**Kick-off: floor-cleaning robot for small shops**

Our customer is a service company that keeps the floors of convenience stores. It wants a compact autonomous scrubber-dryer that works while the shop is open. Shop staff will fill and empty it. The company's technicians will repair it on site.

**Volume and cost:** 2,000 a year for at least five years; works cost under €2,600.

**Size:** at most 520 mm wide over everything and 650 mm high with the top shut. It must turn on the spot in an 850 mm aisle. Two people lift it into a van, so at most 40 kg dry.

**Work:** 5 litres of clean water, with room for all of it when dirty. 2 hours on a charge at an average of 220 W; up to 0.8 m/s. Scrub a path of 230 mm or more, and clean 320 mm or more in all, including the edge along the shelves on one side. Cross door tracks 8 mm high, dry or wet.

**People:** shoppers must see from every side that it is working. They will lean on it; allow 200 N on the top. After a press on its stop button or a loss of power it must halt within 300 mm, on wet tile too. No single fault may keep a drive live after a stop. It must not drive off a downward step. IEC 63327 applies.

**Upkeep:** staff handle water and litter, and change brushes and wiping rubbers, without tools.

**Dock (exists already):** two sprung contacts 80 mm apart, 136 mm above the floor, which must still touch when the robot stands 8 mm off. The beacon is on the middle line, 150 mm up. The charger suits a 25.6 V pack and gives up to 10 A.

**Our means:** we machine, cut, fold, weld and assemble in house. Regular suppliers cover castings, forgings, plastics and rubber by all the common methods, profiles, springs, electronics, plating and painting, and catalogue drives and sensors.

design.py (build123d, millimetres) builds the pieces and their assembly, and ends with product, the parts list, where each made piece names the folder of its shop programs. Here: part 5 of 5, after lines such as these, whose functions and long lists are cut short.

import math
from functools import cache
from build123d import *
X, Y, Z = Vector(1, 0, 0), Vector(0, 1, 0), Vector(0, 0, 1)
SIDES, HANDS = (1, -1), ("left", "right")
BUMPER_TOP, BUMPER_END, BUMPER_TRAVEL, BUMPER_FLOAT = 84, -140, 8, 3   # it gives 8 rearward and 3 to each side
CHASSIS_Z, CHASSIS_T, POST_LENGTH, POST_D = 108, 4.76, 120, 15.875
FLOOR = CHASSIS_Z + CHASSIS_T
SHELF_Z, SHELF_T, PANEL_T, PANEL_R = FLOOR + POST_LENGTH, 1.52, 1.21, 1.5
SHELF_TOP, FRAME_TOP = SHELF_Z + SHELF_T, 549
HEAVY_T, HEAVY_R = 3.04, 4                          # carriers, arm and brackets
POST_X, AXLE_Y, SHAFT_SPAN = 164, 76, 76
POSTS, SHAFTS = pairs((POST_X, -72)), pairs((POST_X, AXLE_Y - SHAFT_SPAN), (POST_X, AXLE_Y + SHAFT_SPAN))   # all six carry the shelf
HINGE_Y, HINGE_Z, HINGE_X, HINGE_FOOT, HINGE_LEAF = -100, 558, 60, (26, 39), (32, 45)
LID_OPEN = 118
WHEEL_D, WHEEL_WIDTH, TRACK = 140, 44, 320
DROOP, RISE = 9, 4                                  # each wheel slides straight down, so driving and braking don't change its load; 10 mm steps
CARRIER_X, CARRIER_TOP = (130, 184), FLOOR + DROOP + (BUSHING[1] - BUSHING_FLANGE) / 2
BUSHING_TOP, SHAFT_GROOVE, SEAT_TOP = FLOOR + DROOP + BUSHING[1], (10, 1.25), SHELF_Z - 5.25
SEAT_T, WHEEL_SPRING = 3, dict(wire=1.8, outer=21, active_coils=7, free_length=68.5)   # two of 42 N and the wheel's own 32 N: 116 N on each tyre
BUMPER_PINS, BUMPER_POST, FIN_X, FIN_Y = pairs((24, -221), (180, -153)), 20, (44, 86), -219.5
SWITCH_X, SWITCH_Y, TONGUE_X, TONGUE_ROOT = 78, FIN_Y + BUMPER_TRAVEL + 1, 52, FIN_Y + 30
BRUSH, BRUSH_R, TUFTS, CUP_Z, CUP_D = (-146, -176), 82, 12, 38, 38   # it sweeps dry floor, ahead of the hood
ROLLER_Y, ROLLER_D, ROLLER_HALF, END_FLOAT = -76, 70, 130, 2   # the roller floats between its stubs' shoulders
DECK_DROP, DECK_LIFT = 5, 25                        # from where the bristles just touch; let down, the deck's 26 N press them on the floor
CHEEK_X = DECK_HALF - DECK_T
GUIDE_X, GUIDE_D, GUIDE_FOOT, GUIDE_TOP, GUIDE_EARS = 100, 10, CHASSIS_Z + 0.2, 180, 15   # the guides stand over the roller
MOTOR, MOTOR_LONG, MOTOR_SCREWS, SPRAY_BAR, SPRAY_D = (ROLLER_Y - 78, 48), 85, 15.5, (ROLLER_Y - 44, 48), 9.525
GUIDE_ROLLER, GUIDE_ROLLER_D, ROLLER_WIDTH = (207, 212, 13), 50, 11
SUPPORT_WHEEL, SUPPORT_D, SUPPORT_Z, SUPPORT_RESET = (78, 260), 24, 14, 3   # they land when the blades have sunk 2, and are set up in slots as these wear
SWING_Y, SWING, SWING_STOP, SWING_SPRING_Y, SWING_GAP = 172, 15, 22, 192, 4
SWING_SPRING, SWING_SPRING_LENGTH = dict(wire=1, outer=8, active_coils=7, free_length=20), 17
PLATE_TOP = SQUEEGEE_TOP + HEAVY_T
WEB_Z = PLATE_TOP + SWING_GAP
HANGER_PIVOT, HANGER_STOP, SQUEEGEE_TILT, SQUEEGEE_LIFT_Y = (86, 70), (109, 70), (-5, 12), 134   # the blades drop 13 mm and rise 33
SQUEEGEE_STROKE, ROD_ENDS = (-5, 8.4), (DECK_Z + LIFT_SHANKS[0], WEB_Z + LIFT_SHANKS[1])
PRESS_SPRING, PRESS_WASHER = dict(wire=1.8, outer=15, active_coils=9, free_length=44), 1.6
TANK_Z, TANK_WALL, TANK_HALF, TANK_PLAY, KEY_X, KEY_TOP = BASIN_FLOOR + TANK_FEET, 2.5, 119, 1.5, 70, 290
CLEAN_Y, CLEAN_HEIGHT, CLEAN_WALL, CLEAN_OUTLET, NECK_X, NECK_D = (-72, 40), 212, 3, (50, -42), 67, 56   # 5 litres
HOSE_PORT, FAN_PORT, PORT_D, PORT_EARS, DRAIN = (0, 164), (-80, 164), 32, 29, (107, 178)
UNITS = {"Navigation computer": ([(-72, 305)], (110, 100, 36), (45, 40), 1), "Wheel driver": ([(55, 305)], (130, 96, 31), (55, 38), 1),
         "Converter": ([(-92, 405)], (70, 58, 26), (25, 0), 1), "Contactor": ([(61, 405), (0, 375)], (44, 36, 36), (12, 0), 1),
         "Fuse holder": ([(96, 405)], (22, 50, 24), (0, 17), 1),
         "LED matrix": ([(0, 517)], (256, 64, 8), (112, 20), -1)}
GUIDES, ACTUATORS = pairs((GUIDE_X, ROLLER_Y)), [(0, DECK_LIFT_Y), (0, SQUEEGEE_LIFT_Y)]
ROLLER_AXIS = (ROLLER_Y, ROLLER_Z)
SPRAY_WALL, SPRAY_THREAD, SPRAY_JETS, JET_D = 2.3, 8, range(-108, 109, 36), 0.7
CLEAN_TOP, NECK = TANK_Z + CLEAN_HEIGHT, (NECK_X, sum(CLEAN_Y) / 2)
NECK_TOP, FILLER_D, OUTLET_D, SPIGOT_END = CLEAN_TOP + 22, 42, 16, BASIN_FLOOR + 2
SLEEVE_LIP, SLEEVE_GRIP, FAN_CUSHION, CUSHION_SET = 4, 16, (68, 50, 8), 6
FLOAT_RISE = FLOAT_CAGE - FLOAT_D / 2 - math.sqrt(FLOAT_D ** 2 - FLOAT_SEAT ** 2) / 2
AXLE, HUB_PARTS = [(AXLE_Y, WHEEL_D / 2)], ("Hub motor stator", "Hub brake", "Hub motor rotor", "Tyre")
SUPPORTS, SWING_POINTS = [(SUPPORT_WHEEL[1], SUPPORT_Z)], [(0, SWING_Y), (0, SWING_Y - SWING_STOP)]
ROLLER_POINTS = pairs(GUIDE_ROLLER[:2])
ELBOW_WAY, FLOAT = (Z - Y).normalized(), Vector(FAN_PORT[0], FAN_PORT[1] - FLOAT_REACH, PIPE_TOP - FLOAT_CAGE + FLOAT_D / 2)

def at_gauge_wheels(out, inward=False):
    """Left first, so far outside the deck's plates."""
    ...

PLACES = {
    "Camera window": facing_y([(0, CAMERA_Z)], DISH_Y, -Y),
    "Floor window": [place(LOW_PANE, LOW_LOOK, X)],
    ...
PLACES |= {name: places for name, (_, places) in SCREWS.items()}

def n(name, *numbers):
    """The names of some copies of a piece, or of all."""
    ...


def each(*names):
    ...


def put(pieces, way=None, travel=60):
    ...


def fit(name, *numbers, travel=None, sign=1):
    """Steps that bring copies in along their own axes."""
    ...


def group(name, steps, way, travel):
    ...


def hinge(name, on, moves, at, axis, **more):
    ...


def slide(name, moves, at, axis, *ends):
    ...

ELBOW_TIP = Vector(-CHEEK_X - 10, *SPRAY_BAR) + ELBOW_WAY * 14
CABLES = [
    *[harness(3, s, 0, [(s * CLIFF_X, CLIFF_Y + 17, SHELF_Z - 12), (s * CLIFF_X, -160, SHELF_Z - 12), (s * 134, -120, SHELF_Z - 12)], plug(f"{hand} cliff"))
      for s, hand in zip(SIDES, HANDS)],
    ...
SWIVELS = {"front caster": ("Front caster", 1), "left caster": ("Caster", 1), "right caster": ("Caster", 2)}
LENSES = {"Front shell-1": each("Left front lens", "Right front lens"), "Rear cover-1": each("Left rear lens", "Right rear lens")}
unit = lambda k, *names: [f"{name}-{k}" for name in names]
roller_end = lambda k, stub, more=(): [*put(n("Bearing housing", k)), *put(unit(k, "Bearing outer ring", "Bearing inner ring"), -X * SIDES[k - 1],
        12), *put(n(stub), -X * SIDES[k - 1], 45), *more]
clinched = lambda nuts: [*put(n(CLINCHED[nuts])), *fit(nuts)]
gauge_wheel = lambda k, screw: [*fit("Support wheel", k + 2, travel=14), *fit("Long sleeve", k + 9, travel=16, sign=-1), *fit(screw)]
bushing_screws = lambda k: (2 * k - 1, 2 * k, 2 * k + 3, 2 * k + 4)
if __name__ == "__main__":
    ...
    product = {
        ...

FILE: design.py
        "joints": [
            *[slide(f"{hand} suspension", f"{hand} carrier", (s * POST_X, AXLE_Y, CARRIER_TOP), Z, -DROOP, RISE) for s, hand in zip(SIDES, HANDS)],
            *[hinge(f"{hand} wheel", f"{hand} carrier", f"{hand} wheel", (s * TRACK / 2, *AXLE[0]), X) for s, hand in zip(SIDES, HANDS)],
            *[hinge(f"{name} swivel", "frame", f"{name} fork", PLACES[f"{kind} fork"][k - 1].position - Z * 11, Z) for name, (kind, k) in SWIVELS.items()],
            *[hinge(f"{name} wheel", f"{name} fork", f"{name} wheel", PLACES[f"{kind} wheel"][k - 1].position, X) for name, (kind, k) in SWIVELS.items()],
            hinge("side brush", "frame", "side brush", (*BRUSH, CUP_Z), Z),
            slide("deck lift", "deck lift rod", (*ACTUATORS[0], FLOOR), Z, -DECK_DROP, DECK_LIFT),
            slide("deck", "deck", (0, ROLLER_Y, (GUIDE_FOOT + GUIDE_TOP) / 2), Z, -DECK_DROP, DECK_LIFT),
            *[hinge(f"{hand} gauge wheel", "deck", f"{hand} gauge wheel", p.position, X) for hand, p in zip(HANDS, at_gauge_wheels(ROLLER_WIDTH / 2))],
            hinge("roller", "deck", "roller", (0, *ROLLER_AXIS), X),
            hinge("roller motor", "deck", "roller motor rotor", (CHEEK_X - 40, *MOTOR), X),
            slide("squeegee lift", "squeegee lift rod", (*ACTUATORS[1], FLOOR), Z, *SQUEEGEE_STROKE),
            hinge("squeegee arm", "frame", "squeegee arm", (0, *HANGER_PIVOT), X, range=list(SQUEEGEE_TILT)),
            hinge("squeegee swing", "squeegee arm", "squeegee", (0, SWING_Y, WEB_Z + HEAVY_T / 2), Z, range=[-SWING, SWING]),
            *[hinge(f"{hand} guide roller", "squeegee", f"{hand} guide roller", (*p, GUIDE_ROLLER[2] + ROLLER_WIDTH / 2), Z)
              for hand, p in zip(HANDS, ROLLER_POINTS)],
            *[hinge(f"{hand} support wheel", "squeegee", f"{hand} support wheel", (s * (SUPPORT_WHEEL[0] + ROLLER_WIDTH / 2), *SUPPORTS[0]), X)
              for s, hand in zip(SIDES, HANDS)],
            slide("bumper", "bumper", (0, -187, BUMPER_TOP), Y, 0, BUMPER_TRAVEL),
            slide("float", "float", FLOAT, Z, 0, FLOAT_RISE) | {"holds_by": "load"},
            *[slide(f"{hand} switch", f"{hand} switch plunger", (s * SWITCH_X, SWITCH_Y + 4, FLOOR + 6), Y, 0, BUMPER_TRAVEL)
              for s, hand in zip(SIDES, HANDS)],
            hinge("lid", "frame", "lid", (0, HINGE_Y, HINGE_Z), X, range=[0, LID_OPEN], holds_by=["Hinge base-1", "Hinge arm-1"]),
        ],
        "stops": [
            *[{"joint": f"{hand} suspension", "at": at, "between": [f"Ball bushing-{k}", stop]}
              for k, hand in enumerate(HANDS, 1) for at, stop in ((-DROOP, "Chassis-1"), (RISE, f"Spring seat-{k}"))],
            *[{"joint": "squeegee arm", "at": at, "between": ["Squeegee arm-1", "Pivot pin-2"]} for at in SQUEEGEE_TILT],
            *[{"joint": "squeegee swing", "at": at, "between": ["Short sleeve-1", "Squeegee arm-1"]} for at in (-SWING, SWING)],
            *[{"joint": "bumper", "at": at, "between": ["Bumper-1", "Long sleeve-6"]} for at in (0, BUMPER_TRAVEL)],
            *[{"joint": "float", "at": at, "between": ["Float ball-1", "Float cage-1"]} for at in (0, FLOAT_RISE)],
            {"joint": "deck", "at": -DECK_DROP, "between": ["Guide clip-1", "Guide bush-1"]},
            {"joint": "deck", "at": DECK_LIFT, "between": ["Guide rod-1", "Guide bush-1"]},
            {"joint": "lid", "at": 0, "between": ["Lid-1", "Crown-1"]},
            {"joint": "lid", "at": LID_OPEN, "between": ["Lid-1", "Top cap-1"]},
        ],
        "couples": [{"follows": "roller motor", "drive": "roller", "between": ["Motor pulley-1", "Roller pulley-1"], "belt": "Belt-1"}],
        "followers": [{"joint": "deck", "between": ["Brush housing-1", "Deck lift screw-1"], "toward": -1},
                      {"joint": "squeegee arm", "between": ["Squeegee arm-1", "Squeegee lift screw-1"], "toward": -1},
                      *[{"joint": f"{hand} switch", "between": [f"Switch plunger-{k}", "Bumper-1"], "toward": -1}
                        for k, hand in enumerate(HANDS, 1)]],
        "springs": [
            *[{"copy": copy, "from": [f"{hand} carrier", [*p, BUSHING_TOP]], "to": ["frame", [*p, SEAT_TOP - SEAT_T]]}
              for copy, hand, p in zip(n("Wheel spring"), 2 * HANDS, SHAFTS)],
            *[{"copy": f"Bumper spring-{k}", "from": ["bumper", [s * TONGUE_X, FIN_Y, CHASSIS_Z + CHASSIS_T / 2]],
               "to": ["frame", [s * TONGUE_X, TONGUE_ROOT, CHASSIS_Z + CHASSIS_T / 2]]} for k, s in enumerate(SIDES, 1)],
            {"copy": "Squeegee spring-1", "from": ["squeegee arm", [*ACTUATORS[1], WEB_Z + HEAVY_T]],
             "to": ["squeegee lift rod", [*ACTUATORS[1], ROD_ENDS[1] - PRESS_WASHER]]},
            {"copy": "Centring spring-1", "window": True, **{end: [body, [s * SWING_SPRING_LENGTH / 2, SWING_SPRING_Y, PLATE_TOP + SWING_GAP / 2]]
                                                             for end, body, s in (("from", "squeegee arm", -1), ("to", "squeegee", 1))}},
        ],
        "drives": [
            *[{"joint": f"{hand} wheel", "by": unit(k, "Hub motor stator", "Hub motor rotor"), "rated": 4, "peak": 8, "speed": 655, "brake": True}
              for k, hand in enumerate(HANDS, 1)],  # 0.8 m/s
            {"joint": "side brush", "by": each("Brush gearmotor", "Brush shaft"), "rated": 0.3, "peak": 0.9, "speed": 1200},
            {"joint": "roller", "by": each("Roller motor", "Roller motor rotor"), "rated": 0.7, "peak": 1.4, "speed": 5400},
            # The lifts have no brake of their own: their lead screws lock themselves
            *[{"joint": joint, "by": unit(k, "Lift actuator", "Lift rod"), "rated": 100, "peak": 150, "speed": 10, "brake": True}
              for k, joint in enumerate(("deck lift", "squeegee lift"), 1)],
        ],
        "tools": [{"on": "Clean tank-1", "at": [0, NECK[1], TANK_Z + 100], "payload_kg": 5}],
        "rolls": {"along": [0, -1, 0], "wheels": [*[[f"{hand} wheel", f"Tyre-{k}"] for k, hand in enumerate(HANDS, 1)],
                                                  *[[f"{name} wheel", f"{kind} wheel-{k}"] for name, (kind, k) in SWIVELS.items()]]},
        "cables": CABLES,
        "order": [
            *put(n("Chassis")), *fit("Lamp standoff", travel=14, sign=-1), *fit("Rear lamp standoff", travel=27, sign=-1), *fit("Chassis grommet", travel=10),
            *put(n("Post"), Z), *fit("Post foot screw", 1, 2), *put(n("Exhaust diffuser"), -Z, 20), *fit("Diffuser screw"),
            # Each pair of shafts comes in its carrier, which sets their spacing while their screws are tightened.
            *[step for k, (s, hand) in enumerate(zip(SIDES, HANDS), 1) for step in (
                *group(f"{hand} carrier", [*put(n("Wheel carrier", k)), *fit("Ball bushing", k, k + 2, travel=30),
                                           *fit("Bushing screw with thread lock", *bushing_screws(k)), *put(n("Wheel shaft", k, k + 2), Z, 75)], Z, 70),
                *fit("Post foot screw", k + 2, k + 4),
                *put(unit(k, *HUB_PARTS), X * s, 100), *fit("Axle nut with thread lock", k, travel=16))],
            *put(n("Wheel spring"), Z, 60), *put(n("Spring seat"), Z, 55), *put(n("Seat clip"), -Y, 20),
            *put(each("Squeegee hanger", "Skirt frame"), -Z), *fit("Bracket screw with thread lock"),
            *group("brush deck", [
                *put(n("Brush housing")), *put(n("Ramp lip"), X, 280), *put(n("Guide rod"), Z), *fit("Guide rod screw with thread lock"),
                {"put": n("Deck lift screw"), "path": [[0, 0, -28], [-150, 0, 0]]}, *put(n("Spray bar"), X, 280),
                *group("drive plate", [*clinched("Deck nut"), *put(each("Roller motor", "Roller motor rotor"), -X, 30),
                                       *fit("Roller motor screw with thread lock")], X, 110),
                *fit("Housing screw"), *gauge_wheel(1, "Left gauge screw"), *fit("Spray plug", travel=8), *fit("Spray elbow", travel=8),
                *group("drive end", roller_end(1, "Drive stub", fit("Dog pin", travel=22)), X, 40), *fit("Bearing screw", 1, 2),
                *fit("Roller pulley", travel=25), *fit("Motor pulley", travel=25), *fit("Pulley set screw with thread lock", 1),
                *fit("Pulley set screw with thread lock", 2),
                {"put": n("Belt"), "in_place": "wound"},  # endless: it is rolled over the flanges with the motor slack
                *put(n("Belt cover"), X, 40), *fit("Belt cover screw")], -Z, 190),
            *put(n("Guide bush"), Z, 85), *fit("Guide bush screw"), *put(n("Guide clip"), Y, 16),  # the bushes go over the rods, and are tightened there
            *group("squeegee mount", [
                *put(n("Swing plate")), *fit("Short sleeve"), *fit("Swing stop screw"), *fit("Thrust spacer", 1),
                *put(n("Centring spring"), Z, 10),
                *group("squeegee arm", [*put(n("Squeegee arm")), *fit("Pivot bush", travel=5)], Z, 30), *fit("Thrust spacer", 2),
                *fit("Support wheel", 1, 2, travel=14), *fit("Long sleeve", 1, 2, 3, travel=16, sign=-1), *fit("Sleeve screw"), *fit("Jam nut"),
                *fit("Support screw"), *fit("Support washer", travel=12), *fit("Support nut", travel=12),
                *put(n("Squeegee lift screw"), -Z, 60), *fit("Squeegee spring", travel=55), *fit("Spring washer", travel=15)], -Z, 80),
            *fit("Pivot pin", travel=66, sign=-1), *put(n("Pin clip"), -Z, 16),
            *[step for k in (1, 2) for step in put(unit(k, "Lift actuator", "Lift rod"), Z, 40)], *fit("Actuator screw"),
            *put(each("Front caster post", "Caster post"), -Z), *fit("Caster bolt with thread lock"),
            *[step for kind, k in SWIVELS.values() for step in put(unit(k, f"{kind} stem", f"{kind} fork", f"{kind} wheel"), -Z, 30)],
            *group("side brush drive", [*put(n("Side brush cup")), *put(each("Brush gearmotor", "Brush shaft"), Z, 95), *fit("Gearmotor screw")], -Z,
                   60), *fit("Cup screw"),
            *put(each("Pump", "Valve", "Flow sensor"), Z), *fit("Pump screw"),
            *put(n("Lamp board"), Z, 20), *fit("Lamp screw"), *put(n("Battery pad"), Z, 10),
            *put(n("Bumper spring"), -Y, 30), *fit("Bumper spacer"), *fit("Thrust spacer", 7, 8, 9, 10, sign=-1), *put(n("Bumper"), -Z, 120),
            *fit("Thrust spacer", 3, 4, 5, 6, sign=-1), *fit("Long sleeve", 6, 7, 8, 9, travel=16, sign=-1), *fit("Bumper screw"),
            *[step for k in (1, 2) for step in put(unit(k, "Bumper switch", "Switch plunger"), Z, 20)], *fit("Switch screw"),
            *group("tank shelf", [
                *clinched("Shelf nut"), *fit("Hatch standoff", sign=-1), *fit("Grommet", 1), *fit("Edge guard"), *put(n("Tank socket"), Z, 30),
                *fit("Small panel nut", 3, travel=30), *fit("Socket ring", travel=12), *put(each("Tank pad", "Port seal"), Z, 10),
                *group("fan", [*put(n("Fan case")), *put(n("Fan cushion"), Z, 90), *put(n("Suction fan"), Z, 90), *put(n("Fan sleeve"), Z, 45)], -Z,
                       30),
                *group("hose port", [*put(n("Hose port")), *fit("Port ring"), *put(n("Hose cuff", 2), -Z, 22)], -Z, 30),
                *put(each("Lidar baffle", "Lidar", "Cliff sensor"), -Z, 30), *fit("Fan screw"), *fit("Baffle screw"), *fit("Lidar screw"),
                *fit("Cliff sensor screw")], Z, 135),
            *group("left side panel", clinched("Left panel nut"), Z, 40), *group("right side panel", clinched("Right panel nut"), Z, 40),
            *fit("Post head screw"),
            *group("front panel", [*clinched("Front panel nut"), *fit("Board standoff", travel=10, sign=-1), *fit("Grommet", 2, 3),
                                   *fit("Antenna", travel=12), *fit("Antenna nut", travel=12)], Z, 240),
            *fit("Front panel screw"), *fit("Wing screw"),
            *fit("Depth camera", 2, travel=30), *fit("Camera screw", 3, 4), *fit("Depth camera", 1, travel=30), *fit("Camera screw", 1, 2),
            *put(each(*list(UNITS)[:-1]), Y, 40), *fit("Unit screw", *range(1, 17)), *put(n("LED matrix"), -Y, 20),
            *fit("Unit screw", *range(17, 21)),
            *fit("Controller board", travel=20), *fit("Board screw"),
            *group("rear panel", [*clinched("Rear panel nut"), *fit("Speaker", travel=20), *fit("Speaker screw"),
                                  *put(each("Level sensor", "Tank sensor"), -Y, 20), *fit("Tank sensor screw")], Z, 40), *fit("Bay panel screw"),
            *put(n("Left side strip"), X), *put(n("Right side strip"), -X), *fit("Strip screw", travel=30), *fit("Side sensor", travel=25),
            *group("front shell", [*put(n("Front shell")), *put(LENSES["Front shell-1"], -Y, 90), *fit("Camera window", travel=25),
                                   *fit("Floor window", travel=25), *fit("Ultrasonic sensor", travel=30)], -Y, 430), *fit("Shell screw"),
            *group("splash wall", [*clinched("Splash wall nut"), *fit("Grommet", 4, 5)], Z, 330), *fit("Splash wall screw"),
            *put(n("Service panel"), Y, 20), *fit("Service panel screw"),
            *group("rear cover", [*put(n("Rear cover")), *put(LENSES["Rear cover-1"], Y, 80), *put(each("Charging stud", "Dock sensor"), Y, 25),
                                  *fit("Charging socket", travel=25), *fit("Small panel nut", 4, travel=20),
                                  *fit("Stud back nut", travel=14), *fit("Ring terminal", travel=14), *fit("Stud nut", travel=14)], Y, 150),
            *fit("Rear cover screw", travel=35),
            *put(n("Display window"), Z, 100), *put(n("Crown"), Z, 100), *fit("Crown screw", travel=25),
            *put(n("Battery"), Z, 460), *group("battery hatch", [*put(n("Battery hatch")), *put(n("Hatch pad"), Z, 10), *put(n("Hatch gasket"), -Z, 10)], Z, 340),
            *fit("Battery screw"), *fit("Hatch screw"), *group("tank basin", [*put(n("Tank basin")), *fit("Drain pipe", travel=20)], Z, 475),
            *group("clean tank", [*put(n("Clean tank")), *put(n("Tank grommet"), -Z, 8), *put(n("Tank valve"), -Z, 25), *put(n("Tank cap"), Z, 20)],
                   Z, 345),
            *group("waste tank", [*put(n("Waste tank")), *put(n("Tank handle"), Z, 20), *fit("Handle screw with thread lock"),
                                  *put(each("Float cage", "Float ball"), Z, 95),
                                  *group("waste tank lid", [*put(n("Waste tank lid")), *put(n("Tank gasket"), -Z, 45)], Z, 90)], Z, 345),
            *group("lid", [*put(n("Lid")), *put(each("Main switch", "Start button"), Z, 45), *put(each("Stop button", "Stop mushroom"), Z, 45),
                           *fit("Large panel nut", travel=40), *fit("Small panel nut", 1, 2, travel=30), *put(n("Lead clip"), -Z, 10),
                           *[step for k in (1, 2) for step in put(unit(k, "Hinge base", "Hinge arm"), -Z, 20)], *fit("Lid screw")], Z, 60),
            *fit("Hinge screw"), *group("top cap", [*put(n("Top cap")), *fit("Cap magnet", sign=-1)], Z, 25),
            *put(n("Roller brush"), -X, 350),
            *group("idler plate", [*clinched("Idler plate nut"), *group("idler end", roller_end(2, "Idler stub"), -X, 35), *fit("Bearing screw", 3, 4),
                                   *gauge_wheel(2, "Right gauge screw with thread lock")], -X, 100), *fit("Idler screw", travel=12),
            *group("debris tray", [*put(n("Debris tray")), *put(n("Tray magnet"), X, 6)], -X, 350),
            *[step for k, (s, hand) in enumerate(zip(SIDES, HANDS), 1)
              for step in group(f"{hand} skirt", [*put(n("Side skirt", k)), *fit("Skirt magnet", 2 * k - 1, 2 * k, sign=-1)], X * s, 20)],
            *group("side brush", [*put(n("Side brush")), *fit("Side brush magnet", sign=-1)], -Z, 30),
            *group("squeegee", [*put(n("Squeegee body")), *fit("Knob insert", travel=10), *put(each("Front blade", "Rear blade"), -Z, 30),
                                *put(n("Guide roller"), -Z, 20),
                                *fit("Long sleeve", 4, 5, travel=16, sign=-1), *fit("Guide roller screw")], -Z, 70),
            *fit("Squeegee knob", travel=14), *put(n("Hose cuff", 1), Z, 22),
        ],
        "show": [
            {"move": {"deck lift": DECK_LIFT, "squeegee lift": SQUEEGEE_STROKE[1]}, "seconds": 0.8},
            {"move": {"roll": 150}, "seconds": 0.8},
            {"move": {"deck lift": 0, "squeegee lift": 0, "side brush": 180, "roller": 360}, "seconds": 0.8},
            {"light": True, "move": {"roll": 650, "side brush": 1260, "roller": 2520, "squeegee swing": 10}, "seconds": 2, "steady": True},
            {"move": {"roll": 900, "side brush": 1800, "roller": 3600, "squeegee swing": 0}, "seconds": 1, "steady": True},
            {"move": {"lid": 100}, "seconds": 1},
            {"move": {"lid": 0}, "seconds": 0.8},
        ],
        "spec": {"grams": 34000, "volts": 25.6, "watts": 220, "run_hours": 2,
                 "flows": [{"of": "water", "in": [*NECK, NECK_TOP - 10], "out": [*CLEAN_OUTLET, SHELF_TOP - 24], "bore": 2},
                           {"of": "water", "in": list(ELBOW_TIP - ELBOW_WAY * 2), "out": [0, SPRAY_BAR[0] + SPRAY_D / 2 - SPRAY_WALL / 2, SPRAY_BAR[1]]},
                           {"of": "air", "in": [*HOSE_PORT, SHELF_Z - 30], "out": [*FAN_PORT, SHELF_Z - SLEEVE_LIP - 4], "bore": 16,
                            "open": {"float": 0}, "shut": {"float": FLOAT_RISE}}]},
    }
